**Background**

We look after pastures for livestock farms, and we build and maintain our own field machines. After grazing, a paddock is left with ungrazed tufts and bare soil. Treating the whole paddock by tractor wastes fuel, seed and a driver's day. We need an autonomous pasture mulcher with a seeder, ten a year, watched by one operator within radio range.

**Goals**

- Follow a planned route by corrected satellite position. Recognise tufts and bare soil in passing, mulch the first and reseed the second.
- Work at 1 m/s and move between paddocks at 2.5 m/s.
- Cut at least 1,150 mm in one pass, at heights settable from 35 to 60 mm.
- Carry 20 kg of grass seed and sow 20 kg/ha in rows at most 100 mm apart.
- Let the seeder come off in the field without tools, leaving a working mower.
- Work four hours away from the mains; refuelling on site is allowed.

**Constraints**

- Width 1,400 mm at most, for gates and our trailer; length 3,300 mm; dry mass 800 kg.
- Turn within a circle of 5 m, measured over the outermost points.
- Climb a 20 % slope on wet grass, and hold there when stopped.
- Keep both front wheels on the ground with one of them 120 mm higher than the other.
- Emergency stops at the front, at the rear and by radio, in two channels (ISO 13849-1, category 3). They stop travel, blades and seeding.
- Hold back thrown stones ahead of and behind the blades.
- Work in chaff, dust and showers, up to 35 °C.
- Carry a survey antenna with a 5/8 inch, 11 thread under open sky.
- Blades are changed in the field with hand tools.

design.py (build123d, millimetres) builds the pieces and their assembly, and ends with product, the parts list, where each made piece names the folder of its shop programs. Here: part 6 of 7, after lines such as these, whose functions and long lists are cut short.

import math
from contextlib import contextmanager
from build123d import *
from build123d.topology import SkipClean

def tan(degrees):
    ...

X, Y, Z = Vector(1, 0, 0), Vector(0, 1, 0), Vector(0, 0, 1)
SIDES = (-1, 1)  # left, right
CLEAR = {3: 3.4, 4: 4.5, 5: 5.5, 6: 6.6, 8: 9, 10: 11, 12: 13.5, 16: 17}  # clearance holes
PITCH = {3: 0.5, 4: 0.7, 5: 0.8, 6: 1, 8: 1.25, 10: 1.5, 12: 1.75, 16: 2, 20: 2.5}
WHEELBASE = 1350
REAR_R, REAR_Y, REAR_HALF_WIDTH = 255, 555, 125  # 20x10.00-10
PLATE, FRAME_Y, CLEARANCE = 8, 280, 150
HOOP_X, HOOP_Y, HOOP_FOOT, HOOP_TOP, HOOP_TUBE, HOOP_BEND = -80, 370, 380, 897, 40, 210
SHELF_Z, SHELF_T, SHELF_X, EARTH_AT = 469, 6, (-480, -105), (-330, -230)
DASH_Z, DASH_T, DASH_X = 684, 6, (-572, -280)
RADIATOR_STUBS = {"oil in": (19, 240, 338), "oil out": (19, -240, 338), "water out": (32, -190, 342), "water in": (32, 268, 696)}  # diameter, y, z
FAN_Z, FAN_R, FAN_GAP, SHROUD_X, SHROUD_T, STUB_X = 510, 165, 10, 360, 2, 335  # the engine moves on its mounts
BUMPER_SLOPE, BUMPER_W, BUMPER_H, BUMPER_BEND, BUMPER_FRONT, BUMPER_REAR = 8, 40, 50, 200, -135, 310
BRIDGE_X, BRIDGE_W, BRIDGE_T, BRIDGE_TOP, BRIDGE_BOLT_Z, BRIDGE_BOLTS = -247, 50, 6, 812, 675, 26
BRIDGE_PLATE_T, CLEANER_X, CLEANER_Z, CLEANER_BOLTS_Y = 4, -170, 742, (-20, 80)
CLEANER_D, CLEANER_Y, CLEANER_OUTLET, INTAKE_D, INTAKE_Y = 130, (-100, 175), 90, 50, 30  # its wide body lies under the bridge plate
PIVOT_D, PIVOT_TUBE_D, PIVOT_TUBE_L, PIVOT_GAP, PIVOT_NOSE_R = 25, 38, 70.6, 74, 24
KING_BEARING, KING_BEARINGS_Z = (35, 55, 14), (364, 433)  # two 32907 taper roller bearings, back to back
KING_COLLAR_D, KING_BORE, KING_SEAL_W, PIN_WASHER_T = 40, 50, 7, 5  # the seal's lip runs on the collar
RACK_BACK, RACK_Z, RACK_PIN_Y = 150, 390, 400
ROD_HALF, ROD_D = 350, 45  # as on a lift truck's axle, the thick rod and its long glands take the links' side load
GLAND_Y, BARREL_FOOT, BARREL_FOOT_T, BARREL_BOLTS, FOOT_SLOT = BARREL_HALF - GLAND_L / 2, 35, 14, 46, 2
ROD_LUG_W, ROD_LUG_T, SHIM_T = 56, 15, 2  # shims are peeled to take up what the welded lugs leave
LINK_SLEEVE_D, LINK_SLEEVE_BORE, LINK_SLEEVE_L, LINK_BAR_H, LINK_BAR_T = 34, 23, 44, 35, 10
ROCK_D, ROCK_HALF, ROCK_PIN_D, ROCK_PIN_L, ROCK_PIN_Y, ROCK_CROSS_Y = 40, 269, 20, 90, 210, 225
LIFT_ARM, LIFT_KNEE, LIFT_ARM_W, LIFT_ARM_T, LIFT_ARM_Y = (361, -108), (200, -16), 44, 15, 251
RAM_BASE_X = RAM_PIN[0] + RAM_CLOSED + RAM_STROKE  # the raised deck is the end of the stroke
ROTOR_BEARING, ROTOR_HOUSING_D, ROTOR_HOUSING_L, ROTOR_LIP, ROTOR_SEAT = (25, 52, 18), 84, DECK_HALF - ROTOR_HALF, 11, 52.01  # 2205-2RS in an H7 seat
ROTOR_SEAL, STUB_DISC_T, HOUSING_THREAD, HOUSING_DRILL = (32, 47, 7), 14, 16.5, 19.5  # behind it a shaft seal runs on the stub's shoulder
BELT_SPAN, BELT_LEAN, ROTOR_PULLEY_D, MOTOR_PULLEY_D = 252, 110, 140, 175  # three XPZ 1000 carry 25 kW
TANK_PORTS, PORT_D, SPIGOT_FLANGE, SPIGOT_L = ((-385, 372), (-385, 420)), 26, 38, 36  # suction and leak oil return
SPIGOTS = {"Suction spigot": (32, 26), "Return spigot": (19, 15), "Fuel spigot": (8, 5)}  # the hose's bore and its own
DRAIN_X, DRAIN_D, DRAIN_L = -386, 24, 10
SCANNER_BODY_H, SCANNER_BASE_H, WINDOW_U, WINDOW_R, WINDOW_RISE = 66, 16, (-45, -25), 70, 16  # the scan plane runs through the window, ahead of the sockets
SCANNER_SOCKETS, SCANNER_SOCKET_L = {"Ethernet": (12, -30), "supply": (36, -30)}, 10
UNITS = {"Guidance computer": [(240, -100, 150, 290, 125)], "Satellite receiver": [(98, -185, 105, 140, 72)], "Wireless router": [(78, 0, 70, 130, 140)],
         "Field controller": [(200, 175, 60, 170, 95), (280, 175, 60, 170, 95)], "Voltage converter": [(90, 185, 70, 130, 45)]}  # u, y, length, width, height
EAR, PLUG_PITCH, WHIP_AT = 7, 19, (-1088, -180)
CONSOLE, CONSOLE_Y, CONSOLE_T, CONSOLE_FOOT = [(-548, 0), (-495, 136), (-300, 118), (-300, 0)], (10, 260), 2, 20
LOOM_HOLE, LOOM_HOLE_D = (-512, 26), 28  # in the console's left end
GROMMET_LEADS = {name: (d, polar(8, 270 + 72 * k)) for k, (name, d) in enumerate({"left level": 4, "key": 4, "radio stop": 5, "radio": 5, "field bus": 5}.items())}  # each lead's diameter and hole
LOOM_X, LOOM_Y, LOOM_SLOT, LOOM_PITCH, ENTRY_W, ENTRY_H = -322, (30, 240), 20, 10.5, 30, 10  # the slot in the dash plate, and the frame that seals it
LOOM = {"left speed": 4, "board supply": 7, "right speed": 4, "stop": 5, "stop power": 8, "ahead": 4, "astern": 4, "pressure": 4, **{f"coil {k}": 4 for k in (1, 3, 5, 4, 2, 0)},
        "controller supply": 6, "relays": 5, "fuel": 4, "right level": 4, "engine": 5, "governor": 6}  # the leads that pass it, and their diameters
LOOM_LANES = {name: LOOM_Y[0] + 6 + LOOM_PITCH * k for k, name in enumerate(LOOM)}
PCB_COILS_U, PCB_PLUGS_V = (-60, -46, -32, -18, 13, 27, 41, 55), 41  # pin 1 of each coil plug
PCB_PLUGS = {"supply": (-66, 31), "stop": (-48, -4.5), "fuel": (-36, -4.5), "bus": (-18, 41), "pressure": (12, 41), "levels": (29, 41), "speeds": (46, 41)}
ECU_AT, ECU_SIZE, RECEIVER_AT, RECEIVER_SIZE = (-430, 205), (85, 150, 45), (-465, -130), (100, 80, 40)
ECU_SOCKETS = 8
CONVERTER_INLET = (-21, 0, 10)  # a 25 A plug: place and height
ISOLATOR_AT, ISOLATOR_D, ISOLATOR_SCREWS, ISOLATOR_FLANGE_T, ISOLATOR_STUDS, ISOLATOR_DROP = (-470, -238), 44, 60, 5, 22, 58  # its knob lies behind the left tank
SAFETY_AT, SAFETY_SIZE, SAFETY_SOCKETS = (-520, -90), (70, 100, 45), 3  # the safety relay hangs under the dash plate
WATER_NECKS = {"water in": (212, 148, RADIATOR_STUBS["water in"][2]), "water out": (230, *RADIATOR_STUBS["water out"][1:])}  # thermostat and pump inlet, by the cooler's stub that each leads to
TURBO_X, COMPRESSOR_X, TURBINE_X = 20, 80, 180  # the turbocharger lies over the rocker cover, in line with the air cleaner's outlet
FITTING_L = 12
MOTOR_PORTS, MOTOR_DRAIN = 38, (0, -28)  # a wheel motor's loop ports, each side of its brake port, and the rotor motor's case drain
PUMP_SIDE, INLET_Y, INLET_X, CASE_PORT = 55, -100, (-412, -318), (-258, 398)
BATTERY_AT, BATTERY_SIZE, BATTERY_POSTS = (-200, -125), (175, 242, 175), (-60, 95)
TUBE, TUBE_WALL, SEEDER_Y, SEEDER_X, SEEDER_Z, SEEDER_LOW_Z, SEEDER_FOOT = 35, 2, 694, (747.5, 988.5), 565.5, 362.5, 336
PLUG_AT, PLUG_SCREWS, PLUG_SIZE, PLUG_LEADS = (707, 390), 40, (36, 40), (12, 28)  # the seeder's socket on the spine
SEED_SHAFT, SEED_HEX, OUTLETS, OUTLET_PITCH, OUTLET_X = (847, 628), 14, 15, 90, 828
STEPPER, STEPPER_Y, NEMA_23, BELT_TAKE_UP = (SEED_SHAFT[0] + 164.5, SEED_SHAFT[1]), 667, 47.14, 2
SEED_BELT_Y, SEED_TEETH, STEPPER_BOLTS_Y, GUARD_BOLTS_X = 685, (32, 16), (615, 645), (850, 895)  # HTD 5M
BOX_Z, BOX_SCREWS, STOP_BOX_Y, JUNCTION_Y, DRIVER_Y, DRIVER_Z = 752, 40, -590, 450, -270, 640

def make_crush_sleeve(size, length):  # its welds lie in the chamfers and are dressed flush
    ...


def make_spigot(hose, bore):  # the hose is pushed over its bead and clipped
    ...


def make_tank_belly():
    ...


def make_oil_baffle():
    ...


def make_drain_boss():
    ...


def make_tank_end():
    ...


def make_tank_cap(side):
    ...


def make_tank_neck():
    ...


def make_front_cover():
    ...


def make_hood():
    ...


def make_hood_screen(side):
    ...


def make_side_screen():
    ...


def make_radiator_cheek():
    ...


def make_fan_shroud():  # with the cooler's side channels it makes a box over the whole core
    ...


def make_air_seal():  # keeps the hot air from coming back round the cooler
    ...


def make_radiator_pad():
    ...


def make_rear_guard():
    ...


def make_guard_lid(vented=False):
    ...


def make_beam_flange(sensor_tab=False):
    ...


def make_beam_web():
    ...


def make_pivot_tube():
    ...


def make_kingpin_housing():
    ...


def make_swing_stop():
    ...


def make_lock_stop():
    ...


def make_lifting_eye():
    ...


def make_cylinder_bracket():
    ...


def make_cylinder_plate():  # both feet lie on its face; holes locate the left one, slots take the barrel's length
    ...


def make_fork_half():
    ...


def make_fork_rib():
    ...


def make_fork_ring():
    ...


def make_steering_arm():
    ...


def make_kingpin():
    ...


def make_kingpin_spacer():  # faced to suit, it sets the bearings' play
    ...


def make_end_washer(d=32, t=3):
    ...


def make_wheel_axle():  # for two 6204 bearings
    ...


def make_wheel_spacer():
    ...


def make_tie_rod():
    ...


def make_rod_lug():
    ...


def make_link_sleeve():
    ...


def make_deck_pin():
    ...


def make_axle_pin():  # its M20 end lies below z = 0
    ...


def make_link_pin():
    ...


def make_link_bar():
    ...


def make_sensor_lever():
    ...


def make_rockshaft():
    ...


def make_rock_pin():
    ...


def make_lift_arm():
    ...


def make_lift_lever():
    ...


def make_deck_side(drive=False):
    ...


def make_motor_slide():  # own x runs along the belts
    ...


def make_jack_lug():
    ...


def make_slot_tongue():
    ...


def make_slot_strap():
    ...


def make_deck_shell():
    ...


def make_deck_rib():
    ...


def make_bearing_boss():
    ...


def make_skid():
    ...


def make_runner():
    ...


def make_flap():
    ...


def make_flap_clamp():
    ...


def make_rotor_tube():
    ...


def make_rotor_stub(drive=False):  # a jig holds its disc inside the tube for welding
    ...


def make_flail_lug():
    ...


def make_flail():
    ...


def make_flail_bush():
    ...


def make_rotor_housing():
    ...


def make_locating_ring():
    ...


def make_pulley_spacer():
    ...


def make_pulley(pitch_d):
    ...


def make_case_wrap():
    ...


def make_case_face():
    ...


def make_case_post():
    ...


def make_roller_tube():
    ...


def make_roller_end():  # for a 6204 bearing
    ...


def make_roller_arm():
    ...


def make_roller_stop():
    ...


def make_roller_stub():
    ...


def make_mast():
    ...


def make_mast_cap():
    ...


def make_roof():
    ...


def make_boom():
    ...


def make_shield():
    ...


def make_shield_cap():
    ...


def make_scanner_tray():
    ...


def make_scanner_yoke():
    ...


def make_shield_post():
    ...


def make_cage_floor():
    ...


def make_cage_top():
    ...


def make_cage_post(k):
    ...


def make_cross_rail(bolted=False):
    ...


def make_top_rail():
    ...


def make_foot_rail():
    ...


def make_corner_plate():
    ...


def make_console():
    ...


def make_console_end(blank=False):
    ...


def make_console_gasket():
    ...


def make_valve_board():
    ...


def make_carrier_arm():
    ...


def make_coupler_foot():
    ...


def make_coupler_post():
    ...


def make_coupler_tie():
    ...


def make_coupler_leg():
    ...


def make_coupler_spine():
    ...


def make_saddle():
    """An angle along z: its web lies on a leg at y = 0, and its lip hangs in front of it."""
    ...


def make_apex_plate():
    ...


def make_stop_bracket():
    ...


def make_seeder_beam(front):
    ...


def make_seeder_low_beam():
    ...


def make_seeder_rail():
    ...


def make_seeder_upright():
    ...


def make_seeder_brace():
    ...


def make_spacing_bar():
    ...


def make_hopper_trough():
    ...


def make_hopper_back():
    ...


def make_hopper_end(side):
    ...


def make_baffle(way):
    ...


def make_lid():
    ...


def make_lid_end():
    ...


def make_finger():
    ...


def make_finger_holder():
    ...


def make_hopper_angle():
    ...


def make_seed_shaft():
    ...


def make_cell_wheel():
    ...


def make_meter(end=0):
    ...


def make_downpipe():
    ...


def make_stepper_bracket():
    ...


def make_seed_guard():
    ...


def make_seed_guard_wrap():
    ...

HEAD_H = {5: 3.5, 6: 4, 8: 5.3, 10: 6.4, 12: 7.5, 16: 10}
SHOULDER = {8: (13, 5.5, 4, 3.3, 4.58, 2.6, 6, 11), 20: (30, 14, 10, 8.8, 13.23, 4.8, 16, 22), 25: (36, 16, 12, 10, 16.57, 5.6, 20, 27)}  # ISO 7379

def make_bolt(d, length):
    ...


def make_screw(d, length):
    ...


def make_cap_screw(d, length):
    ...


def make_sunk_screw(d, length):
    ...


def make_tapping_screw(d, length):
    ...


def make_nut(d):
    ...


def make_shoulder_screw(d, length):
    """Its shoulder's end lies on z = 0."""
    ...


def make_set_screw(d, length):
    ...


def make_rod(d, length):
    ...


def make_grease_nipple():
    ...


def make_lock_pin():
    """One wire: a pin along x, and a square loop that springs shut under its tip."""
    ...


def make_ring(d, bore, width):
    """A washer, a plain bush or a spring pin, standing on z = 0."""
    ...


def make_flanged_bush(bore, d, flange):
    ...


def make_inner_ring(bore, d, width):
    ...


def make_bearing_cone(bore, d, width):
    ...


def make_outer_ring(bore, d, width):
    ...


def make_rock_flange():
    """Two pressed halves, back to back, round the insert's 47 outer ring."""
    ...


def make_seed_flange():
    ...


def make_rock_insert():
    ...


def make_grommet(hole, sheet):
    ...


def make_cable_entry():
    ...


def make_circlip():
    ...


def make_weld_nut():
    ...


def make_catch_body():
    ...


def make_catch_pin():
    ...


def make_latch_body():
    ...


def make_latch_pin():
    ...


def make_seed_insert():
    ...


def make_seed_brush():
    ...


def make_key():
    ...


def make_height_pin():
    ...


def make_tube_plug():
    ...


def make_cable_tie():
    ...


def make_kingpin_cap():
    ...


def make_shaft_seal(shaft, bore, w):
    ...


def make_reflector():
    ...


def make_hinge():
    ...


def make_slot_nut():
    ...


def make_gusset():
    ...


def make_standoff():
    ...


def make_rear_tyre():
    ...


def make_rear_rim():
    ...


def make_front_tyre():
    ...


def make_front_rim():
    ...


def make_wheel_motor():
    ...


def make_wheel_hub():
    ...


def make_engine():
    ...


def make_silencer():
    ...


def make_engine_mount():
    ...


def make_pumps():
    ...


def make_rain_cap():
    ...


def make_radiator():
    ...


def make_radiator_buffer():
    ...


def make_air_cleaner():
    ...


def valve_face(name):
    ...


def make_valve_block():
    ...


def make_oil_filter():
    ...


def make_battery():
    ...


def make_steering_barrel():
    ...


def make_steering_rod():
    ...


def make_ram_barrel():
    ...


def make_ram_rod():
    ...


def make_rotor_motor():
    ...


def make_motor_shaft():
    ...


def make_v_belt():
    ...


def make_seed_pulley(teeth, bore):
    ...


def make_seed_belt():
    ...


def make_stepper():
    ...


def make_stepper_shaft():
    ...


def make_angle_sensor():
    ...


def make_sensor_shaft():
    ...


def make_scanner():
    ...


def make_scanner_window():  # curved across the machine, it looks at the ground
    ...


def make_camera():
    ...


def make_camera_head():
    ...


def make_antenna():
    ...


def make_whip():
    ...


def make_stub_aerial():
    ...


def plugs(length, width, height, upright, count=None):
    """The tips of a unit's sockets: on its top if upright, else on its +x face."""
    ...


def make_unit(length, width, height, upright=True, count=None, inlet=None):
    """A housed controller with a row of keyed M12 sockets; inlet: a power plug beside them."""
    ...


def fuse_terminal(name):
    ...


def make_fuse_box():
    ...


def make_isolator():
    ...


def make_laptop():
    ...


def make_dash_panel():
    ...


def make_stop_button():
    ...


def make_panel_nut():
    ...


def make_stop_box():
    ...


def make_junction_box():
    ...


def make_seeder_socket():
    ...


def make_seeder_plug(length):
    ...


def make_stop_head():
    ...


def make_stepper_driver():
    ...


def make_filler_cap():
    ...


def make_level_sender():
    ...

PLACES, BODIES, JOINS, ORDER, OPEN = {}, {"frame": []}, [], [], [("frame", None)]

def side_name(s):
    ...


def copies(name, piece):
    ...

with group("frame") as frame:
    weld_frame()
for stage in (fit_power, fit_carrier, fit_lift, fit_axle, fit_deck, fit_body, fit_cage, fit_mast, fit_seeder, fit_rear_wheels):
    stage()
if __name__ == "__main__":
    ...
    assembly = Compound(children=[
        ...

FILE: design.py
        *copies("Suction spigot", make_spigot(*SPIGOTS["Suction spigot"])),  # Suction spigot
        *copies("Return spigot", make_spigot(*SPIGOTS["Return spigot"])),  # Return spigot
        *copies("Fuel spigot", make_spigot(*SPIGOTS["Fuel spigot"])),  # Fuel spigot
        *copies("Tank belly", make_tank_belly()),  # Tank belly
        *copies("Oil baffle", make_oil_baffle()),  # Oil baffle
        *copies("Drain boss", make_drain_boss()),  # Drain boss
        *copies("Tank end", make_tank_end()),  # Tank end
        *copies("Tank cap left", make_tank_cap(-1)),  # Tank cap left
        *copies("Tank cap right", make_tank_cap(1)),  # Tank cap right
        *copies("Tank neck", make_tank_neck()),  # Tank neck
        *copies("Front cover", make_front_cover()),  # Front cover
        *copies("Hood", make_hood()),  # Hood
        *copies("Hood screen left", make_hood_screen(-1)),  # Hood screen left
        *copies("Hood screen right", make_hood_screen(1)),  # Hood screen right
        *copies("Side screen", make_side_screen()),  # Side screen
        *copies("Radiator cheek", make_radiator_cheek()),  # Radiator cheek
        *copies("Fan shroud", make_fan_shroud()),  # Fan shroud
        *copies("Air seal", make_air_seal()),  # Air seal
        *copies("Radiator pad", make_radiator_pad()),  # Radiator pad
        *copies("Rear guard", make_rear_guard()),  # Rear guard
        *copies("Guard lid", make_guard_lid()),  # Guard lid
        *copies("Guard floor", make_guard_lid(vented=True)),  # Guard floor
        *copies("Beam top", make_beam_flange()),  # Beam top
        *copies("Beam bottom", make_beam_flange(sensor_tab=True)),  # Beam bottom
        *copies("Beam web", make_beam_web()),  # Beam web
        *copies("Pivot tube", make_pivot_tube()),  # Pivot tube
        *copies("Kingpin housing", make_kingpin_housing()),  # Kingpin housing
        *copies("Swing stop", make_swing_stop()),  # Swing stop
        *copies("Lock stop", make_lock_stop()),  # Lock stop
        *copies("Lifting eye", make_lifting_eye()),  # Lifting eye
        *copies("Cylinder bracket", make_cylinder_bracket()),  # Cylinder bracket
        *copies("Cylinder plate", make_cylinder_plate()),  # Cylinder plate
        *copies("Fork half", make_fork_half()),  # Fork half
        *copies("Fork rib", make_fork_rib()),  # Fork rib
        *copies("Fork ring", make_fork_ring()),  # Fork ring
        *copies("Steering arm", make_steering_arm()),  # Steering arm
        *copies("Kingpin", make_kingpin()),  # Kingpin
        *copies("Kingpin spacer", make_kingpin_spacer()),  # Kingpin spacer

        *copies("End washer", make_end_washer()),  # End washer
        *copies("Pin washer", make_end_washer(KING_COLLAR_D, PIN_WASHER_T)),  # Pin washer
        *copies("Wheel axle", make_wheel_axle()),  # Wheel axle
        *copies("Wheel spacer", make_wheel_spacer()),  # Wheel spacer
        *copies("Tie rod", make_tie_rod()),  # Tie rod
        *copies("Rod lug", make_rod_lug()),  # Rod lug
        *copies("Link sleeve", make_link_sleeve()),  # Link sleeve
        *copies("Link pin", make_link_pin()),  # Link pin
        *copies("Deck pin", make_deck_pin()),  # Deck pin
        *copies("Axle pin", make_axle_pin()),  # Axle pin
        *copies("Link bar", make_link_bar()),  # Link bar
        *copies("Sensor lever", make_sensor_lever()),  # Sensor lever
        *copies("Rockshaft", make_rockshaft()),  # Rockshaft
        *copies("Rock pin", make_rock_pin()),  # Rock pin
        *copies("Lift arm", make_lift_arm()),  # Lift arm
        *copies("Lift lever", make_lift_lever()),  # Lift lever
        *copies("Deck side left", make_deck_side()),  # Deck side left
        *copies("Deck side right", make_deck_side(drive=True)),  # Deck side right
        *copies("Slot tongue", make_slot_tongue()),  # Slot tongue
        *copies("Slot strap", make_slot_strap()),  # Slot strap
        *copies("Deck shell", make_deck_shell()),  # Deck shell
        *copies("Deck rib", make_deck_rib()),  # Deck rib
        *copies("Bearing boss", make_bearing_boss()),  # Bearing boss
        *copies("Skid", make_skid()),  # Skid
        *copies("Runner", make_runner()),  # Runner
        *copies("Flap", make_flap()),  # Flap
        *copies("Flap clamp", make_flap_clamp()),  # Flap clamp
        *copies("Rotor tube", make_rotor_tube()),  # Rotor tube
        *copies("Idle stub", make_rotor_stub()),  # Idle stub
        *copies("Drive stub", make_rotor_stub(drive=True)),  # Drive stub
        *copies("Flail lug", make_flail_lug()),  # Flail lug
        *copies("Flail", make_flail()),  # Flail
        *copies("Flail bush", make_flail_bush()),  # Flail bush
        *copies("Rotor housing", make_rotor_housing()),  # Rotor housing
        *copies("Locating ring", make_locating_ring()),  # Locating ring
        *copies("Pulley spacer", make_pulley_spacer()),  # Pulley spacer
        *copies("Rotor pulley", make_pulley(ROTOR_PULLEY_D)),  # Rotor pulley
        *copies("Motor pulley", make_pulley(MOTOR_PULLEY_D)),  # Motor pulley
        *copies("Case wrap", make_case_wrap()),  # Case wrap
        *copies("Case face", make_case_face()),  # Case face
        *copies("Case post", make_case_post()),  # Case post
        *copies("Motor slide", make_motor_slide()),  # Motor slide
        *copies("Jack lug", make_jack_lug()),  # Jack lug
        *copies("Roller tube", make_roller_tube()),  # Roller tube
        *copies("Roller end", make_roller_end()),  # Roller end
        *copies("Roller arm", make_roller_arm()),  # Roller arm
        *copies("Roller stop", make_roller_stop()),  # Roller stop
        *copies("Roller stub", make_roller_stub()),  # Roller stub
        *copies("Mast", make_mast()),  # Mast
        *copies("Mast cap", make_mast_cap()),  # Mast cap
        *copies("Roof", make_roof()),  # Roof
        *copies("Boom", make_boom()),  # Boom
        *copies("Shield", make_shield()),  # Shield
        *copies("Shield cap", make_shield_cap()),  # Shield cap
        *copies("Scanner tray", make_scanner_tray()),  # Scanner tray
        *copies("Scanner yoke", make_scanner_yoke()),  # Scanner yoke
        *copies("Shield post", make_shield_post()),  # Shield post
        *copies("Cage floor", make_cage_floor()),  # Cage floor
        *copies("Cage top", make_cage_top()),  # Cage top
        *copies("Front post", make_cage_post(0)),  # Front post
        *copies("Rear post", make_cage_post(1)),  # Rear post
        *copies("Cross rail", make_cross_rail()),  # Cross rail
        *copies("Bolted cross rail", make_cross_rail(bolted=True)),  # Bolted cross rail
        *copies("Top rail", make_top_rail()),  # Top rail
        *copies("Foot rail", make_foot_rail()),  # Foot rail
        *copies("Corner plate", make_corner_plate()),  # Corner plate
        *copies("Console", make_console()),  # Console
        *copies("Console end", make_console_end()),  # Console end
        *copies("Console blank end", make_console_end(blank=True)),  # Console blank end
        *copies("Console gasket", make_console_gasket()),  # Console gasket
        *copies("Valve board", make_valve_board()),  # Valve board
        *copies("Carrier arm", make_carrier_arm()),  # Carrier arm
        *copies("Coupler foot", make_coupler_foot()),  # Coupler foot
        *copies("Coupler post", make_coupler_post()),  # Coupler post
        *copies("Coupler tie", make_coupler_tie()),  # Coupler tie
        *copies("Coupler leg", make_coupler_leg()),  # Coupler leg
        *copies("Coupler spine", make_coupler_spine()),  # Coupler spine
        *copies("Saddle", make_saddle()),  # Saddle
        *copies("Apex plate", make_apex_plate()),  # Apex plate
        *copies("Stop bracket", make_stop_bracket()),  # Stop bracket
        *copies("Front seeder beam", make_seeder_beam(front=True)),  # Front seeder beam
        *copies("Rear seeder beam", make_seeder_beam(front=False)),  # Rear seeder beam
        *copies("Low seeder beam", make_seeder_low_beam()),  # Low seeder beam
        *copies("Seeder rail", make_seeder_rail()),  # Seeder rail
        *copies("Seeder upright", make_seeder_upright()),  # Seeder upright
        *copies("Seeder brace", make_seeder_brace()),  # Seeder brace
        *copies("Spacing bar", make_spacing_bar()),  # Spacing bar
        *copies("Hopper trough", make_hopper_trough()),  # Hopper trough
        *copies("Hopper back", make_hopper_back()),  # Hopper back
        *copies("Hopper end left", make_hopper_end(-1)),  # Hopper end left
        *copies("Hopper end right", make_hopper_end(1)),  # Hopper end right
        *copies("Front baffle", make_baffle(-1)),  # Front baffle
        *copies("Rear baffle", make_baffle(1)),  # Rear baffle
        *copies("Lid", make_lid()),  # Lid
        *copies("Lid end", make_lid_end()),  # Lid end
        *copies("Finger", make_finger()),  # Finger
        *copies("Finger holder", make_finger_holder()),  # Finger holder
        *copies("Hopper angle", make_hopper_angle()),  # Hopper angle
        *copies("Seed shaft", make_seed_shaft()),  # Seed shaft
        *copies("Cell wheel", make_cell_wheel()),  # Cell wheel
        *copies("Meter", make_meter()),  # Meter
        *copies("End meter left", make_meter(end=-1)),  # End meter left
        *copies("End meter right", make_meter(end=1)),  # End meter right
        *copies("Downpipe", make_downpipe()),  # Downpipe
        *copies("Stepper bracket", make_stepper_bracket()),  # Stepper bracket
        *copies("Seed guard", make_seed_guard()),  # Seed guard
        *copies("Seed guard wrap", make_seed_guard_wrap()),  # Seed guard wrap
        *copies("Crush sleeve 10x50", make_crush_sleeve(10, BUMPER_H)),  # Crush sleeve 10x50
        *copies("Crush sleeve 10x35", make_crush_sleeve(10, TUBE)),  # Crush sleeve 10x35
        *copies("Crush sleeve 6x40", make_crush_sleeve(6, HOOP_TUBE)),  # Crush sleeve 6x40
        *copies("Crush sleeve 6x35", make_crush_sleeve(6, TUBE)),  # Crush sleeve 6x35
        *copies("Rear tyre", make_rear_tyre()),  # Rear tyre
        *copies("Rear rim", make_rear_rim()),  # Rear rim
        *copies("Front tyre", make_front_tyre()),  # Front tyre
        *copies("Front rim", make_front_rim()),  # Front rim
        *copies("Wheel motor", make_wheel_motor()),  # Wheel motor
        *copies("Wheel hub", make_wheel_hub()),  # Wheel hub
        *copies("Engine", make_engine()),  # Engine
        *copies("Silencer", make_silencer()),  # Silencer
        *copies("Engine mount", make_engine_mount()),  # Engine mount
        *copies("Pumps", make_pumps()),  # Pumps
        *copies("Rain cap", make_rain_cap()),  # Rain cap
        *copies("Radiator", make_radiator()),  # Radiator
        *copies("Radiator buffer", make_radiator_buffer()),  # Radiator buffer
        *copies("Air cleaner", make_air_cleaner()),  # Air cleaner
        *copies("Valve block", make_valve_block()),  # Valve block
        *copies("Oil filter", make_oil_filter()),  # Oil filter
        *copies("Battery", make_battery()),  # Battery
        *copies("Steering barrel", make_steering_barrel()),  # Steering barrel
        *copies("Steering rod", make_steering_rod()),  # Steering rod
        *copies("Rod shim", make_ring(ROD_D, CLEAR[16], SHIM_T)),  # Rod shim
        *copies("Ram barrel", make_ram_barrel()),  # Ram barrel
        *copies("Ram rod", make_ram_rod()),  # Ram rod
        *copies("Rotor motor", make_rotor_motor()),  # Rotor motor
        *copies("Motor shaft", make_motor_shaft()),  # Motor shaft
        *copies("V belt", make_v_belt()),  # V belt
        *copies("Seed belt", make_seed_belt()),  # Seed belt
        *copies("Seed pulley", make_seed_pulley(SEED_TEETH[0], SEED_HEX)),  # Seed pulley
        *copies("Stepper pulley", make_seed_pulley(SEED_TEETH[1], 8)),  # Stepper pulley
        *copies("Stepper", make_stepper()),  # Stepper
        *copies("Stepper shaft", make_stepper_shaft()),  # Stepper shaft
        *copies("Stepper driver", make_stepper_driver()),  # Stepper driver
        *copies("Wheel bearing outer ring", make_outer_ring(20, 47, 14)),  # Wheel bearing outer ring
        *copies("Wheel bearing inner ring", make_inner_ring(20, 47, 14)),  # Wheel bearing inner ring
        *copies("Kingpin bearing outer ring", make_outer_ring(*KING_BEARING)),  # Kingpin bearing outer ring
        *copies("Kingpin bearing inner ring", make_bearing_cone(*KING_BEARING)),  # Kingpin bearing inner ring
        *copies("Rotor bearing outer ring", make_outer_ring(*ROTOR_BEARING)),  # Rotor bearing outer ring
        *copies("Rotor bearing inner ring", make_inner_ring(*ROTOR_BEARING)),  # Rotor bearing inner ring
        *copies("Rock flange", make_rock_flange()),  # Rock flange
        *copies("Rock insert", make_rock_insert()),  # Rock insert
        *copies("Grommet", make_grommet(LOOM_HOLE_D, CONSOLE_T)),  # Grommet
        *copies("Cable entry", make_cable_entry()),  # Cable entry
        *copies("Circlip", make_circlip()),  # Circlip
        *copies("Weld nut", make_weld_nut()),  # Weld nut
        *copies("Catch body", make_catch_body()),  # Catch body
        *copies("Catch pin", make_catch_pin()),  # Catch pin
        *copies("Latch body", make_latch_body()),  # Latch body
        *copies("Latch pin", make_latch_pin()),  # Latch pin
        *copies("Fuse box", make_fuse_box()),  # Fuse box
        *copies("Battery isolator", make_isolator()),  # Battery isolator
        *copies("Safety relay", make_unit(*SAFETY_SIZE, count=SAFETY_SOCKETS)),  # Safety relay
        *copies("Seed flange", make_seed_flange()),  # Seed flange
        *copies("Seed insert", make_seed_insert()),  # Seed insert
        *copies("Seed brush", make_seed_brush()),  # Seed brush
        *copies("Arm bush", make_ring(23, 20.04, LIFT_ARM_T)),  # Arm bush
        *copies("Link bush", make_flanged_bush(20, LINK_SLEEVE_BORE, 30)),  # Link bush
        *copies("Pivot bush", make_flanged_bush(PIVOT_D, PIVOT_D + 3, 35)),  # Pivot bush
        *copies("Spring pin", make_ring(6, 3.6, ROCK_D)),  # Spring pin
        *copies("Key", make_key()),  # Key
        *copies("Height pin", make_height_pin()),  # Height pin
        *copies("Tube plug", make_tube_plug()),  # Tube plug
        *copies("Cable tie", make_cable_tie()),  # Cable tie
        *copies("Kingpin cap", make_kingpin_cap()),  # Kingpin cap
        *copies("Kingpin seal", make_shaft_seal(KING_COLLAR_D, KING_BEARING[1], KING_SEAL_W)),  # Kingpin seal
        *copies("Rotor seal", make_shaft_seal(*ROTOR_SEAL)),  # Rotor seal
        *copies("Reflector", make_reflector()),  # Reflector
        *copies("Hinge", make_hinge()),  # Hinge
        *copies("Slot nut", make_slot_nut()),  # Slot nut
        *copies("Gusset", make_gusset()),  # Gusset
        *copies("Standoff", make_standoff()),  # Standoff
        *copies("Washer M6", make_ring(12, 6.4, 1.6)),  # Washer M6
        *copies("Angle sensor", make_angle_sensor()),  # Angle sensor
        *copies("Sensor shaft", make_sensor_shaft()),  # Sensor shaft
        *copies("Scanner", make_scanner()),  # Scanner
        *copies("Scanner window", make_scanner_window()),  # Scanner window
        *copies("Camera", make_camera()),  # Camera
        *copies("Camera head", make_camera_head()),  # Camera head
        *copies("Antenna", make_antenna()),  # Antenna
        *copies("Stub aerial", make_stub_aerial()),  # Stub aerial
        *copies("Guidance computer", make_unit(*UNITS["Guidance computer"][0][2:], upright=False)),  # Guidance computer
        *copies("Satellite receiver", make_unit(*UNITS["Satellite receiver"][0][2:])),  # Satellite receiver
        *copies("Wireless router", make_unit(*UNITS["Wireless router"][0][2:])),  # Wireless router
        *copies("Field controller", make_unit(*UNITS["Field controller"][0][2:])),  # Field controller
        *copies("Voltage converter", make_unit(*UNITS["Voltage converter"][0][2:], inlet=CONVERTER_INLET)),  # Voltage converter
        *copies("Machine controller", make_unit(*ECU_SIZE, count=ECU_SOCKETS)),  # Machine controller
        *copies("Radio receiver", make_unit(*RECEIVER_SIZE)),  # Radio receiver
        *copies("Laptop", make_laptop()),  # Laptop
        *copies("Dash panel", make_dash_panel()),  # Dash panel
        *copies("Stop button", make_stop_button()),  # Stop button
        *copies("Panel nut", make_panel_nut()),  # Panel nut
        *copies("Stop box", make_stop_box()),  # Stop box
        *copies("Junction box", make_junction_box()),  # Junction box
        *copies("Seeder socket", make_seeder_socket()),  # Seeder socket
        *copies("Seeder plug", make_seeder_plug(42)),  # Seeder plug
        *copies("Bridging plug", make_seeder_plug(20)),  # Bridging plug
        *copies("Whip aerial", make_whip()),  # Whip aerial
        *copies("Grease nipple", make_grease_nipple()),  # Grease nipple
        *copies("Lock pin", make_lock_pin()),  # Lock pin
        *copies("Stop head", make_stop_head()),  # Stop head
        *copies("Filler cap", make_filler_cap()),  # Filler cap
        *copies("Drain plug", make_bolt(12, DRAIN_L)),  # Drain plug
        *copies("Level sender", make_level_sender()),  # Level sender
        *copies("Bolt M6x10", make_bolt(6, 10)),  # Bolt M6x10
        *copies("Bolt M6x12", make_bolt(6, 12)),  # Bolt M6x12
        *copies("Bolt M6x16", make_bolt(6, 16)),  # Bolt M6x16
        *copies("Bolt M6x20", make_bolt(6, 20)),  # Bolt M6x20
        *copies("Bolt M6x55", make_bolt(6, 55)),  # Bolt M6x55
        *copies("Bolt M8x10", make_bolt(8, 10)),  # Bolt M8x10
        *copies("Bolt M8x12", make_bolt(8, 12)),  # Bolt M8x12
        *copies("Bolt M8x16", make_bolt(8, 16)),  # Bolt M8x16
        *copies("Bolt M8x20", make_bolt(8, 20)),  # Bolt M8x20
        *copies("Bolt M10x12", make_bolt(10, 12)),  # Bolt M10x12
        *copies("Bolt M10x20", make_bolt(10, 20)),  # Bolt M10x20
        *copies("Bolt M10x25", make_bolt(10, 25)),  # Bolt M10x25
        *copies("Bolt M10x30", make_bolt(10, 30)),  # Bolt M10x30
        *copies("Bolt M10x35", make_bolt(10, 35)),  # Bolt M10x35
        *copies("Bolt M10x40", make_bolt(10, 40)),  # Bolt M10x40
        *copies("Bolt M10x45", make_bolt(10, 45)),  # Bolt M10x45
        *copies("Bolt M10x60", make_bolt(10, 60)),  # Bolt M10x60
        *copies("Bolt M10x80", make_bolt(10, 80)),  # Bolt M10x80
        *copies("Bolt M10x85", make_bolt(10, 85)),  # Bolt M10x85
        *copies("Bolt M10x100", make_bolt(10, 100)),  # Bolt M10x100
        *copies("Bolt M10x110", make_bolt(10, 110)),  # Bolt M10x110
        *copies("Bolt M12x30", make_bolt(12, 30)),  # Bolt M12x30
        *copies("Bolt M12x35", make_bolt(12, 35)),  # Bolt M12x35
        *copies("Bolt M16x40", make_bolt(16, 40)),  # Bolt M16x40
        *copies("Cap screw M4x16", make_cap_screw(4, 16)),  # Cap screw M4x16
        *copies("Nut M4", make_nut(4)),  # Nut M4
        *copies("Nut M5", make_nut(5)),  # Nut M5
        *copies("Nut M6", make_nut(6)),  # Nut M6
        *copies("Nut M10", make_nut(10)),  # Nut M10
        *copies("Nut M16", make_nut(16)),  # Nut M16
        *copies("Nut M20", make_nut(20)),  # Nut M20
        *copies("Pivot screw 8x40", make_shoulder_screw(8, 40)),  # Pivot screw 8x40
        *copies("Pivot screw 20x50", make_shoulder_screw(20, 50)),  # Pivot screw 20x50
        *copies("Rod M6x200", make_rod(6, 200)),  # Rod M6x200
        *copies("Screw M3x6", make_screw(3, 6)),  # Screw M3x6
        *copies("Screw M4x8", make_screw(4, 8)),  # Screw M4x8
        *copies("Screw M4x10", make_screw(4, 10)),  # Screw M4x10
        *copies("Screw M4x16", make_screw(4, 16)),  # Screw M4x16
        *copies("Screw M5x8", make_screw(5, 8)),  # Screw M5x8
        *copies("Screw M5x12", make_screw(5, 12)),  # Screw M5x12
        *copies("Screw M5x16", make_screw(5, 16)),  # Screw M5x16
        *copies("Screw M6x8", make_screw(6, 8)),  # Screw M6x8
        *copies("Screw M6x12", make_screw(6, 12)),  # Screw M6x12
        *copies("Screw M6x16", make_screw(6, 16)),  # Screw M6x16
        *copies("Screw M6x20", make_screw(6, 20)),  # Screw M6x20
        *copies("Screw M6x45", make_screw(6, 45)),  # Screw M6x45
        *copies("Screw M6x60", make_screw(6, 60)),  # Screw M6x60
        *copies("Screw M8x16", make_screw(8, 16)),  # Screw M8x16
        *copies("Screw M8x55", make_screw(8, 55)),  # Screw M8x55
        *copies("Screw M8x60", make_screw(8, 60)),  # Screw M8x60
        *copies("Set screw M4x6", make_set_screw(4, 6)),  # Set screw M4x6
        *copies("Set screw M4x12", make_set_screw(4, 12)),  # Set screw M4x12
        *copies("Sunk screw M6x20", make_sunk_screw(6, 20)),  # Sunk screw M6x20
        *copies("Tapping screw 4.2x13", make_tapping_screw(4.2, 13)),  # Tapping screw 4.2x13
        *copies("Wheel bolt M12x20", make_bolt(12, 20)),  # Wheel bolt M12x20
    ])

    S235, S355, DC01, C45, CRMO = "mild steel S235", "structural steel S355", "steel DC01", "steel C45", "alloy steel 42CrMo4"
    SS, AL, AL6063, RUBBER, FOAM = "stainless steel 304", "aluminium 5052-H32", "aluminium 6063-T6", "rubber NR", "foam"
    FRAME_GREY, MAST_GREY, SEEDER_BLUE, WHITE, BLACK, SCREEN = "#3c444c paint", "#5a5a56 paint", "#4f6375 paint", "#f4f4f2 paint", "#222224 paint", "#55585a paint"
    ZINC, STAINLESS, ALUMINIUM, BLACK_RUBBER = "zinc steel", "stainless steel", "aluminium", "black rubber"
    REAR_WHEEL, FRONT_WHEEL = "wheel 20x10.00-10, lug tyre on a five-hole steel rim", "wheel 12x5.00-5, ribbed tyre on a steel rim with hub"
    ENGINE = "turbocharged three-cylinder diesel engine 1.5 l, 33 kW at 3000 rpm, with fan, electronic governor, 12 V starter, 40 A alternator, silencer and SAE B pump drive"
    LID_CATCH = "spring index plunger M10, pin 5, stroke 10, with rest position"
    SEEDER_LATCH = "spring index plunger M12 with lever, pin 8, stroke 12, with rest position"
    SEEDER_PLUG = "keyed IP65 connector set, 12 poles, 10 A: socket with parking place, plug, and bridging plug for the stop loop"
    WHEEL_MOTOR = "radial piston wheel motor 250 cm3, 250 bar, with wheel bearings, spring-applied brake and speed pickup"
    VALVE_UNIT = ("hydraulic valve block with six 12 V 1.5 A coils, pressure transducer, throttles, anti-cavitation valve, reliefs at 250 bar (rotor) and 60 bar (steering, lift, brakes), "
                  "and a flanged spin-on return filter 10 um, 80 l/min")
    STEERING_CYLINDER = "through-rod steering axle cylinder 55/45 x 210 on feet, tempered rod, guide bands for 25 kN, 180 bar"
    LIFT_CYLINDER, TAPER_BEARING = "single-acting hydraulic cylinder 40/25 x 40, eye ends, 180 bar", "taper roller bearing 32907, 35 x 55 x 14"
    FLAIL_MOTOR, SEED_MOTOR = "hydraulic gear motor 22 cm3, 250 bar, SAE A flange, outboard bearing and speed pickup", "NEMA 23 stepper motor 56 x 76, 1.9 N m, 24 V 2.8 A"
    ROCK_BEARING, SEED_BEARING = "three-bolt flange bearing PFT204, shaft 20", "oval flange bearing, 14 hexagon bore"
    STEERING_SENSOR, STOP_STATION = "analogue angle sensor, 12 V, 0.5 to 4.5 V", "emergency stop station 68 x 68, 2 NC"
    LASER_SCANNER, CAMERA = "2D laser scanner, Ethernet, 24 V 10 W", "obstacle camera, Ethernet, 24 V 3 W"

    def made(folder, material, finish, **more):
        return {"folder": folder, "material": material, "finish": finish, **more}

    def bought(name, material, finish, grams, **more):
        return {"bought": name, "material": material, "finish": finish, "grams": grams, **more}

    def thread(d, start, way, length, male=False, pitch=None):
        return {"male": male, "d": d, "pitch": pitch or PITCH[d], "from": list(start), "to": list(Vector(start) + way * length)}

    def pivot_screw(d, length):
        neck, size, run = SHOULDER[d][-3:]
        return bought(f"shoulder screw {d} x {length}, M{size}, {'ISO 7379, ' * (length >= 2 * d)}12.9", "alloy steel 12.9", "blackened steel",
                      round(make_shoulder_screw(d, length).volume * 0.00785, 1), threads=[thread(size, (0, 0, -neck), -Z, run - neck, male=True)])

    def hinge(name, on, moves, at, axis=Y, **more):
        return {"name": name, "type": "hinge", "on": on, "moves": moves, "at": list(at), "axis": list(axis), **more}

    def across(point, y=0):
        return point[0], y, point[1]

    def cable(d, finish, *corners):
        """A run through corners (x, y, z) on the frame or (body, x, y, z), each rounded as widely as its neighbours allow."""
        bodies = [c[0] if len(tuple(c)) == 4 else "frame" for c in corners]
        points = [Vector(*tuple(c)[-3:]) for c in corners]
        legs = [b - a for a, b in zip(points, points[1:])]
        halves = [0, *(tan(a.get_angle(b) / 2) for a, b in zip(legs, legs[1:])), 0]
        room = [0.98 * leg.length / max(a + b, 1e-6) for leg, a, b in zip(legs, halves, halves[1:])]
        through = [(bodies[0], points[0], legs[0])]
        for k in range(1, len(legs)):
            ease = halves[k] * min(room[k - 1], room[k], 20 * d)
            through += [(bodies[k], points[k] + leg.normalized() * (way * ease), leg) for way, leg in zip(SIDES, legs[k - 1:]) if ease > 0.01 or way > 0]
        through.append((bodies[-1], points[-1], legs[-1]))
        return {"d": d, "finish": finish, "through": [[body, *([round(v, 3) for v in p] for p in (at, leg.normalized()))] for body, at, leg in through]}

    def on(name, *at, copy=0):
        """A point of a piece, where that piece lies."""
        return (PLACES[name][copy] * Pos(*at)).position

    def rise(tip, z):
        return [tip, Vector(tip.X, tip.Y, z)]

    def socket(name, k, z=None, copy=0):
        """The way out of a unit's socket: straight up to z, or else straight back."""
        size = {"Machine controller": ECU_SIZE, "Radio receiver": RECEIVER_SIZE, "Safety relay": SAFETY_SIZE}.get(name) or UNITS[name][copy][2:]
        tip = on(name, *plugs(*size, z is not None, {"Machine controller": ECU_SOCKETS, "Safety relay": SAFETY_SOCKETS}.get(name))[k].origin, copy=copy)
        return rise(tip, z) if z else [tip, tip + X * 26]

    def board_plug(u, v, z=750):
        return rise(on("Valve board", u + 3, -v, 14), z)

    def loom(name, finish, start, z, *onward):
        """A lead from inside the console, down through its own seal to z, and onward."""
        y, dash = LOOM_LANES[name], DASH_Z + DASH_T
        return cable(LOOM[name], finish, *start, *((LOOM_X, y, h) for h in (tuple(start[-1])[-1], dash + ENTRY_H, dash, z)), *onward)

    def grommet(name, outside=25, inside=25):
        return [on("Grommet", *GROMMET_LEADS[name][1], z) for z in (outside, -inside)]

    def scanner_socket(name, z):
        return rise(on("Scanner", *SCANNER_SOCKETS[name], -SCANNER_BODY_H - SCANNER_BASE_H - SCANNER_SOCKET_L), z)

    def isolator(side, z):
        return rise(on("Battery isolator", side * ISOLATOR_STUDS / 2, 0, -ISOLATOR_DROP), z)

    def gland(name, y, z, copy=-1):  # the hopper's boxes are the last of their kind
        return [on(name, 70, y, z, copy=copy), on(name, 120, y, z, copy=copy)]

    def valve_port(name, reach):
        face = valve_face(name)
        return [on("Valve block", *face.offset(FITTING_L + run).origin) for run in (0, reach)]

    def tank_port(side, k, reach):
        x, z = TANK_PORTS[k]
        return [(x, side * (FRAME_Y - SPIGOT_L - y), z) for y in (0, reach)]

    def cooler_port(name, reach=90):
        return [(STUB_X - run, *RADIATOR_STUBS[name][1:]) for run in (reach, 0)]

    def pump_port(side, x, z, reach):
        return [(x, side * (PUMP_SIDE + run), z) for run in (reach, 0)]

    def fuse_way(name, x, z=None):
        """Out of the fuse box to x, and up or down to z."""
        tip = on("Fuse box", *fuse_terminal(name))
        return [tip, (x, tip.Y, tip.Z), *([(x, tip.Y, z)] if z else [])]

    def motor_port(side, z):
        return -30, side * (FRAME_Y - 47), REAR_R + z

    def motor_top(side, x, z):
        return rise(Vector(x, *motor_port(side, MOTOR_PORTS + 18)[1:]), z)

    def rotor_port(u, v, reach):
        return [("deck", *on("Rotor motor", u, v, -125 - FITTING_L - run)) for run in (reach, 0)]

    def on_seeder(*corners):
        return [("seeder", *c) for c in corners]

    def to_the_socket(k):
        """Through the engine bay and under the cooler to the seeder's socket."""
        inlet = on("Seeder socket", 5, -PLUG_SIZE[0] / 2, PLUG_LEADS[k])
        run = [(-95, 140, 545), (-40, 165, 400), (80, 215, 290), (360, 235, 270), (470, 170, 272), (540, 80, 290), (625, 20, 288)]
        return [*(Vector(p) + Y * (9 * k) for p in run), (664, inlet.Y, 288), (664, inlet.Y, inlet.Z), inlet]

    def from_the_plug(k):
        outlet, y = on("Seeder plug", 58, PLUG_SIZE[0] / 2, PLUG_LEADS[k]), 30 * k
        return [outlet, outlet + X * (60 - 9 * k), *on_seeder((800 - 9 * k, 130 + 9 * k, 460), (870, 130 + 9 * k, 470), (920 - 9 * k, JUNCTION_Y + y, 545), (972, JUNCTION_Y + y, 593), *gland("Junction box", y, 16)[::-1])]

    HOSE, LEAD, RED, BLUE, GREY, ORANGE, PALE = "black rubber", "black plastic", "red plastic", "#2f7fd0 plastic", "#77797c plastic", "#f07830 plastic", "#d8d4cc plastic"
    PLUS, MINUS = (on("Battery", BATTERY_POSTS[0], s * BATTERY_POSTS[1], BATTERY_SIZE[2] + 11) for s in (1, -1))
    BARREL_PORT_X, CONVERTER_H = RACK_BACK - WHEELBASE + BARREL_FOOT - 8, UNITS["Voltage converter"][0][4]

    # Oil: gear pumps (69 l/min) -> valve block -> rotor motor, cylinders and brakes -> filter -> cooler -> the pumps' common inlet.
    #   The swashplate pump and the wheel motors form a closed loop. The three motors drain into the pump's case, and this into the left tank, which tops up the common inlet:
    #   so only the charge pump's 15 l/min pass its 13 l. They stay 50 s, enter at 1.4 m/s and leave at 0.5 m/s, and carry the loop's heat on to the cooler.
    # Hoses end on spigots and G threads with clips and swaged ends, and runs are tied every 300; only the runs are drawn
    # Engine: 105 N m. The rotor's relief takes 84 and the auxiliaries 9; at its rated load the rotor leaves 9 kW, the wheels' rated torque up to 1.5 m/s.
    # Rails: 12 V from the 60 Ah battery and the 40 A alternator. The battery's plus goes only to the lockable isolator (35 mm2); from there 200 A go to the starter (35 mm2),
    #   and 25 mm2 to the fuse box's M8 studs (100 A). Minus goes to engine, frame and fuse box.
    #   The key switch, on a 3 A way and a lead of its own, holds the box's main relay, and all three plugs lie behind that: with the key out nothing draws current.
    #   Its two relays, worked by the machine controller, feed glow plugs and starter solenoid in turn, from M6 studs (each 40 A, 6 mm2).
    #   Its 25 A plugs feed, each by a two-core cable, the valve board (15 A, 2.5 mm2, and from it the safety relay), the machine controller (10 A, 1.5 mm2, T-coded M12) and the converter in the cage (20 A, 4 mm2).
    #   The converter gives 12 V 8 A to guidance computer and satellite receiver, and 24 V 5 A to router and field controllers, which pass it on to camera, scanner and seeder.
    #   Dash panel, radio receiver and governor (3 A) take 12 V from the machine controller, which also reads the engine's oil and water; the valve board makes its own 5 V 0.2 A.
    # Wheel motors: pump solenoids ahead and astern, 1.5 A each, board plugs J17 and J18; their brakes: coil on J16; their speed pickups: J7.
    # Steering cylinder: coils on J11 and J12; its angle sensor: low-level field controller, orange cable. Lift ram: coils on J13 and J14.
    # Rotor motor: coil on J15; its speed pickup: scan field controller, thin grey cable. Fuel solenoid: J3. Oil pressure: J5. Tank levels: J6. The fan is on the engine.
    # Seed stepper: 24 V 2.8 A from its driver on the hopper, fed and stepped by the low-level field controller through the seeder's plug and the junction box.
    # Scanner: scan field controller, 24 V by the pale cable and Ethernet by the black one. Camera and whip aerial: router. Satellite antenna: receiver. Stub aerial: radio receiver.
    # Stop: two channels of four cores run from the safety relay through both contacts of the console's button, of the radio receiver (which open too when its link is lost),
    #   of the mast's button, looped in at the receiver, of the A-frame's button, looped in inside the seeder's socket, and of the hopper's button. A break in either channel, or a short between them, drops its two force-guided relays; it checks both before the radio's start button resets it.
    #   Their contacts lie in series. The 16 A path, on J2, feeds every coil and the fuel solenoid (8.5 A at most): the engine stops, the valves centre and the brakes set.
    #   The 6 A path cuts the stepper's 24 V in the junction box. J2 also powers the safety relay and reads its signal contact, and the board senses the rail behind it.
    #   With the seeder off, the bridging plug goes from its parking place into the socket and closes both channels.
    CABLES = [
        # hoses
        *(cable(18, HOSE, motor_port(s, k * MOTOR_PORTS), (x, *motor_port(s, k * MOTOR_PORTS)[1:]), *pump_port(s, x, top, 95)) for s in SIDES for k, x, top in ((-1, -245, 305), (1, -180, 366))),
        *(cable(8, HOSE, *valve_port(f"{side_name(s)} brake", 125 - 12 * s), (-428, -52 + 12 * s, 430), (-470, s * 120, 360), (-310, s * 255, REAR_R), (-150, s * 255, REAR_R), motor_port(s, 0)) for s in SIDES),
        *(cable(12, HOSE, *motor_top(s, -12, 350), (-128, s * 205, 345), *pump_port(s, -128, CASE_PORT[1], 60)) for s in SIDES),  # case drains
        cable(10, HOSE, *rotor_port(*MOTOR_DRAIN, 50)[::-1], ("deck", -812, 330, 475), ("deck", -812, 0, 475), ("deck", -812, -94, 475), (-520, -94, 452), (-500, 110, 435), *pump_port(1, *CASE_PORT, 60)),
        cable(27, HOSE, *tank_port(-1, 1, 62), *pump_port(-1, *CASE_PORT, 62)),  # leak oil, 19 bore
        cable(42, HOSE, *tank_port(-1, 0, FRAME_Y - SPIGOT_L + INLET_Y)),  # suction, 32 bore
        cable(18, HOSE, *valve_port("rotor pump", 93), (-352, -20, 405)),
        cable(12, HOSE, *valve_port("steering pump", 83), (-398, -10, 392)),
        cable(27, HOSE, on("Oil filter", 45, 0, 22), on("Oil filter", 110, 0, 22), (-60, 245, 500), (100, 245, 480), *cooler_port("oil in")),  # return, 19 bore
        cable(27, HOSE, (INLET_X[1], -82, 345), (-255, -82, 340), (-150, -165, 318), (-20, -170, 318), (90, *RADIATOR_STUBS["oil out"][1:]), *cooler_port("oil out")),
        *(cable(20, HOSE, *valve_port(name, 123 - 13 * s), (-600 + 13 * s, -60 - 13 * s, 478), ("deck", -778 - 13 * s, -60 - 13 * s, 475), ("deck", -778 - 13 * s, 330, 475), *rotor_port(s * 22, 0, 55))
          for s, name in zip(SIDES, ("rotor out", "rotor back"))),  # their loop follows the deck down
        *(cable(10, HOSE, *valve_port(f"steer {side_name(s)}", 70), (-660, s * 110, 565), (-911, s * GLAND_Y, 605), (-1040, s * GLAND_Y, 570),
                ("axle", -1070, s * GLAND_Y, RACK_Z), ("axle", BARREL_PORT_X, s * GLAND_Y, RACK_Z)) for s in SIDES),
        cable(10, HOSE, *valve_port("lift", 40), (-570, 55, 520), ("ram", RAM_BASE_X - 46, 0, 530), ("ram", *on("Ram barrel", 46, 0, -25))),
        *(cable(14, HOSE, *tank_port(1, k, 60), (-80, 205 + 15 * k, 420 + 25 * k), (20, 175, z), (90, 145, z)) for k, z in enumerate((515, 545))),  # fuel
        cable(40, HOSE, WATER_NECKS["water in"], *cooler_port("water in", STUB_X - WATER_NECKS["water in"][0])),  # coolant, 32 bore: 55 l/min at 1.1 m/s
        cable(40, HOSE, WATER_NECKS["water out"], cooler_port("water out")[-1]),
        cable(60, HOSE, on("Air cleaner", CLEANER_OUTLET, INTAKE_Y, 0), (TURBO_X, INTAKE_Y, CLEANER_Z)),  # intake, 50 bore: 2.9 m3/min at 25 m/s
        # battery
        cable(10, RED, PLUS - X * 9, (-330, PLUS.Y, PLUS.Z), (-420, -170, 590), *isolator(1, 590)[::-1]),
        cable(10, RED, *isolator(-1, 560), (-400, -170, 570), (-335, -52, 640), (-295, -52, 661), (-62, -45, 661), (-50, -185, 520), (30, -150, 510), (30, -148, 442)),
        cable(10, LEAD, MINUS + X * 9, (-150, -218, 664), (-70, -215, 668), (-75, -95, 540), (-10, -90, 540)),
        cable(6, RED, (190, -160, 520), (140, -150, 520), (140, -148, 442)),
        cable(7, LEAD, MINUS - X * 9, (*EARTH_AT, MINUS.Z), (*EARTH_AT, SHELF_Z + SHELF_T + HEAD_H[6])),
        cable(9, RED, *fuse_way("plus", -245), (-245, -86, 660), (-310, -86, 660), (-481, -170, 649), on("Battery isolator", -ISOLATOR_STUDS / 2, 9, 9 - ISOLATOR_DROP)),
        cable(9, LEAD, *fuse_way("minus", MINUS.X), MINUS + Z * 5),
        cable(6, RED, *fuse_way("start", -262), (-240, -194, 674), (-30, -194, 674), (-25, -205, 540), (75, -180, 500), (75, -148, 442)),
        cable(6, RED, *fuse_way("glow", -262), (-240, -174, 674), (-110, -120, 676), (-42, -65, 676), (-42, -65, 620), (-15, -65, 620)),
        loom("board supply", RED, [*board_plug(*PCB_PLUGS["supply"], 738), (-375, 72, 738)], 667, (-268, -65, 673), *fuse_way("board", -268, 673)[::-1]),
        loom("controller supply", RED, socket("Machine controller", 0, 762), 660, (-215, 150, 668), (-200, -80, 673), *fuse_way("controller", -268, 668)[::-1]),
        cable(7, RED, *fuse_way("converter", -540), (-590, -170, 745), (-590, -60, 750), (-660, 68, 800), (-960, 78, 800), (-1022, 100, 800),
              *rise(on("Voltage converter", *CONVERTER_INLET[:2], CONVERTER_H + CONVERTER_INLET[2]), 800)[::-1]),
        # valve board
        *(loom(f"coil {k}", LEAD, board_plug(u, -PCB_PLUGS_V, 765 - 5 * k), 668 - 10 * (k // 2), *rise(on("Valve block", 48 * (k // 2 - 1), 26 * (-1) ** k, 147), 668 - 10 * (k // 2))[::-1])
          for k, u in enumerate(PCB_COILS_U[:6])),
        *(loom(name, LEAD, board_plug(u, -PCB_PLUGS_V, 733 - 2 * s), 620, (-376 + 3 * s, 0, 520), (-376 + 3 * s, 0, 450), (-365, s * 70, 447), (-260, s * 110, 445), (-190, s * 110, 435), (-190, s * 75, 435))
          for s, u, name in zip(SIDES, PCB_COILS_U[6:], ("ahead", "astern"))),
        loom("fuel", LEAD, board_plug(*PCB_PLUGS["fuel"], 772), 640, (-250, 215, 630), (0, 175, 595), (170, 150, 600), (170, 150, 560)),
        loom("pressure", LEAD, board_plug(*PCB_PLUGS["pressure"], 756), 655, *rise(on("Valve block", 60, -50, 80), 610)[::-1]),
        loom("left speed", LEAD, board_plug(PCB_PLUGS["speeds"][0] + 6, PCB_PLUGS_V, 729), 620, (-375, -100, 520), (-375, -100, 452), (-60, -240, 440), *motor_top(-1, 14, 430)[::-1]),
        loom("right speed", LEAD, board_plug(*PCB_PLUGS["speeds"], 746), 620, (-90, 110, 560), (-70, 170, 400), *motor_top(1, 14, 380)[::-1]),
        cable(4, PALE, *rise(on("Level sender", 0, 0, 7), 752), (-440, -295, 748), (-535, -60, 735), *grommet("left level"), (-500, 75, 750), *board_plug(*PCB_PLUGS["levels"], 748)[::-1]),
        loom("right level", PALE, board_plug(PCB_PLUGS["levels"][0] + 4, PCB_PLUGS_V, 768), 650, (-262, 225, 650), (-262, 225, 700), (-285, 255, 745), *rise(on("Level sender", 0, 0, 7, copy=1), 752)[::-1]),
        cable(5, LEAD, *socket("Radio receiver", 3, 752), (-500, -60, 752), *grommet("radio stop", 28, 28), (-480, 72, 757), (-425, 75, 757), (-392, 55, 755), on("Stop button", 0, 0, -40)),
        loom("stop", GREY, [on("Stop button", 6, 0, -40), (-382, 56, 752)], 640, (-440, -30, 600), *socket("Safety relay", 1, 600)[::-1]),
        loom("stop power", RED, board_plug(PCB_PLUGS["stop"][0] - 3, PCB_PLUGS["stop"][1] + 7, 742), 640, (-440, 10, 590), *socket("Safety relay", 0, 590)[::-1]),
        cable(6, GREY, *socket("Safety relay", 2, 580), (-420, -60, 578), (-330, 55, 585), *to_the_socket(1)),
        # machine controller
        cable(5, BLUE, *board_plug(*PCB_PLUGS["bus"], 780), *socket("Machine controller", 5, 780)[::-1]),
        cable(6, LEAD, on("Dash panel", -22, 25, -28), on("Dash panel", -22, 25, -120), *socket("Machine controller", 4, 782)[::-1]),
        cable(4, RED, on("Dash panel", -48, 25, -28), on("Dash panel", -48, 25, -45), (-488, 58, 756), *grommet("key", 22, 25)[::-1], (-470, -66, 716), *fuse_way("key", -440)[::-1]),
        loom("relays", LEAD, socket("Machine controller", 1, 777), 668, (-225, 170, 677), (-222, -70, 681), *fuse_way("relays", -268, 677)[::-1]),
        loom("engine", LEAD, socket("Machine controller", 2, 785), 664, (-120, 222, 668), (60, 180, 660), (150, 115, 670), (150, 58, 670)),  # oil and water
        loom("governor", LEAD, socket("Machine controller", 3, 793), 660, (-275, 242, 660), (-120, 235, 660), (60, 200, 620), (215, 183, 610), (215, 183, 550)),
        cable(5, BLUE, *socket("Radio receiver", 0, 760), (-505, -50, 760), *grommet("radio", 31, 31), (-505, 130, 760), *socket("Machine controller", 6, 770)[::-1]),
        cable(4, GREY, *socket("Radio receiver", 1, 770), (BRIDGE_X, 0, 775), on("Stub aerial", 0, 0, -BRIDGE_T - 2)),
        cable(5, BLUE, *socket("Field controller", 2, 850), (-690, 60, 850), (-560, -40, 760), *grommet("field bus", 37, 36), (-508, 150, 765), *socket("Machine controller", 7, 768)[::-1]),
        # seeder
        cable(7, GREY, *socket("Field controller", 3, 850), (-690, 20, 840), (-590, -25, 704), (-320, -12, 706), (-260, -8, 708), (-258, 35, 665), (-240, 70, 620), *to_the_socket(0)),
        cable(7, GREY, *from_the_plug(0)),
        cable(6, GREY, *from_the_plug(1)),
        cable(5, GREY, *gland("Stop box", 0, 13, 1), (648, 24, 403), on("Seeder socket", 13, -PLUG_SIZE[0] / 2, 20)),  # the A-frame's stop button
        cable(5, GREY, *on_seeder(*gland("Stop box", 0, 13), (972, STOP_BOX_Y, 592), (972, JUNCTION_Y - 30, 592), *gland("Junction box", -30, 16)[::-1])),
        cable(6, GREY, *on_seeder(on("Junction box", 40, -50, 16), on("Junction box", 40, -90, 16), (964, 350, 583), (900, -225, 560), (770, -230, 560), on("Stepper driver", 62, 0, 14), on("Stepper driver", 30, 0, 14))),
        cable(6, PALE, *on_seeder(on("Stepper driver", -30, 0, 18), (735, DRIVER_Y, 730), (748, DRIVER_Y + 30, 785), (745, 620, 745), (742, 674, 740), (790, 674, 736), (1015, 672, 720),
                                  (STEPPER[0], 620, 700), (STEPPER[0], 620, STEPPER[1] + 28))),
        # cage
        *(cable(4, RED, *socket("Voltage converter", k, 872), *socket(name, 0, 872, copy)[::-1])
          for k, (name, copy) in enumerate((("Satellite receiver", 0), ("Wireless router", 0), ("Field controller", 0), ("Field controller", 1)), 2)),
        *(cable(5, BLUE, *socket("Wireless router", 4 + copy, 876), *socket("Field controller", 1, 876, copy)[::-1]) for copy in (0, 1)),
        cable(4, GREY, *socket("Field controller", 4, 845), *socket("Field controller", 4, 845, 1)[::-1]),
        *(cable(5, colour, *socket(name, k, top), (-800, y, 868), (-742, y, 866), *socket("Guidance computer", n)[::-1])
          for colour, name, k, top, y, n in ((RED, "Voltage converter", 1, 868, -52, 5), (BLUE, "Wireless router", 1, 876, -71, 4), (GREY, "Satellite receiver", 5, 868, -90, 3))),
        cable(5, ORANGE, on("Laptop", 172, -100, 11), (-660, -200, 939), (-650, -170, 850), (-700, -148, 802), socket("Guidance computer", 0)[0]),
        cable(5, PALE, on("Laptop", -172, -100, 11, copy=1), (-620, 175, 935), (-590, 60, 830), (-690, -128, 802), socket("Guidance computer", 1)[0]),
        cable(3, LEAD, on("Whip aerial", -11, 0, 4), (-1122, WHIP_AT[1], 932), (-1122, -160, 862), (-1058, -30, 868), *socket("Wireless router", 2, 872)[::-1]),
        cable(5, GREY, *rise(on("Antenna", -45, 0, 2), 925), (-160, -150, 850), (-235, -262, 770), (-330, -262, 735), (-470, -250, 735), (-560, -262, 750), (-660, -262, 795), (-960, -262, 810),
              *socket("Satellite receiver", 2, 815)[::-1]),
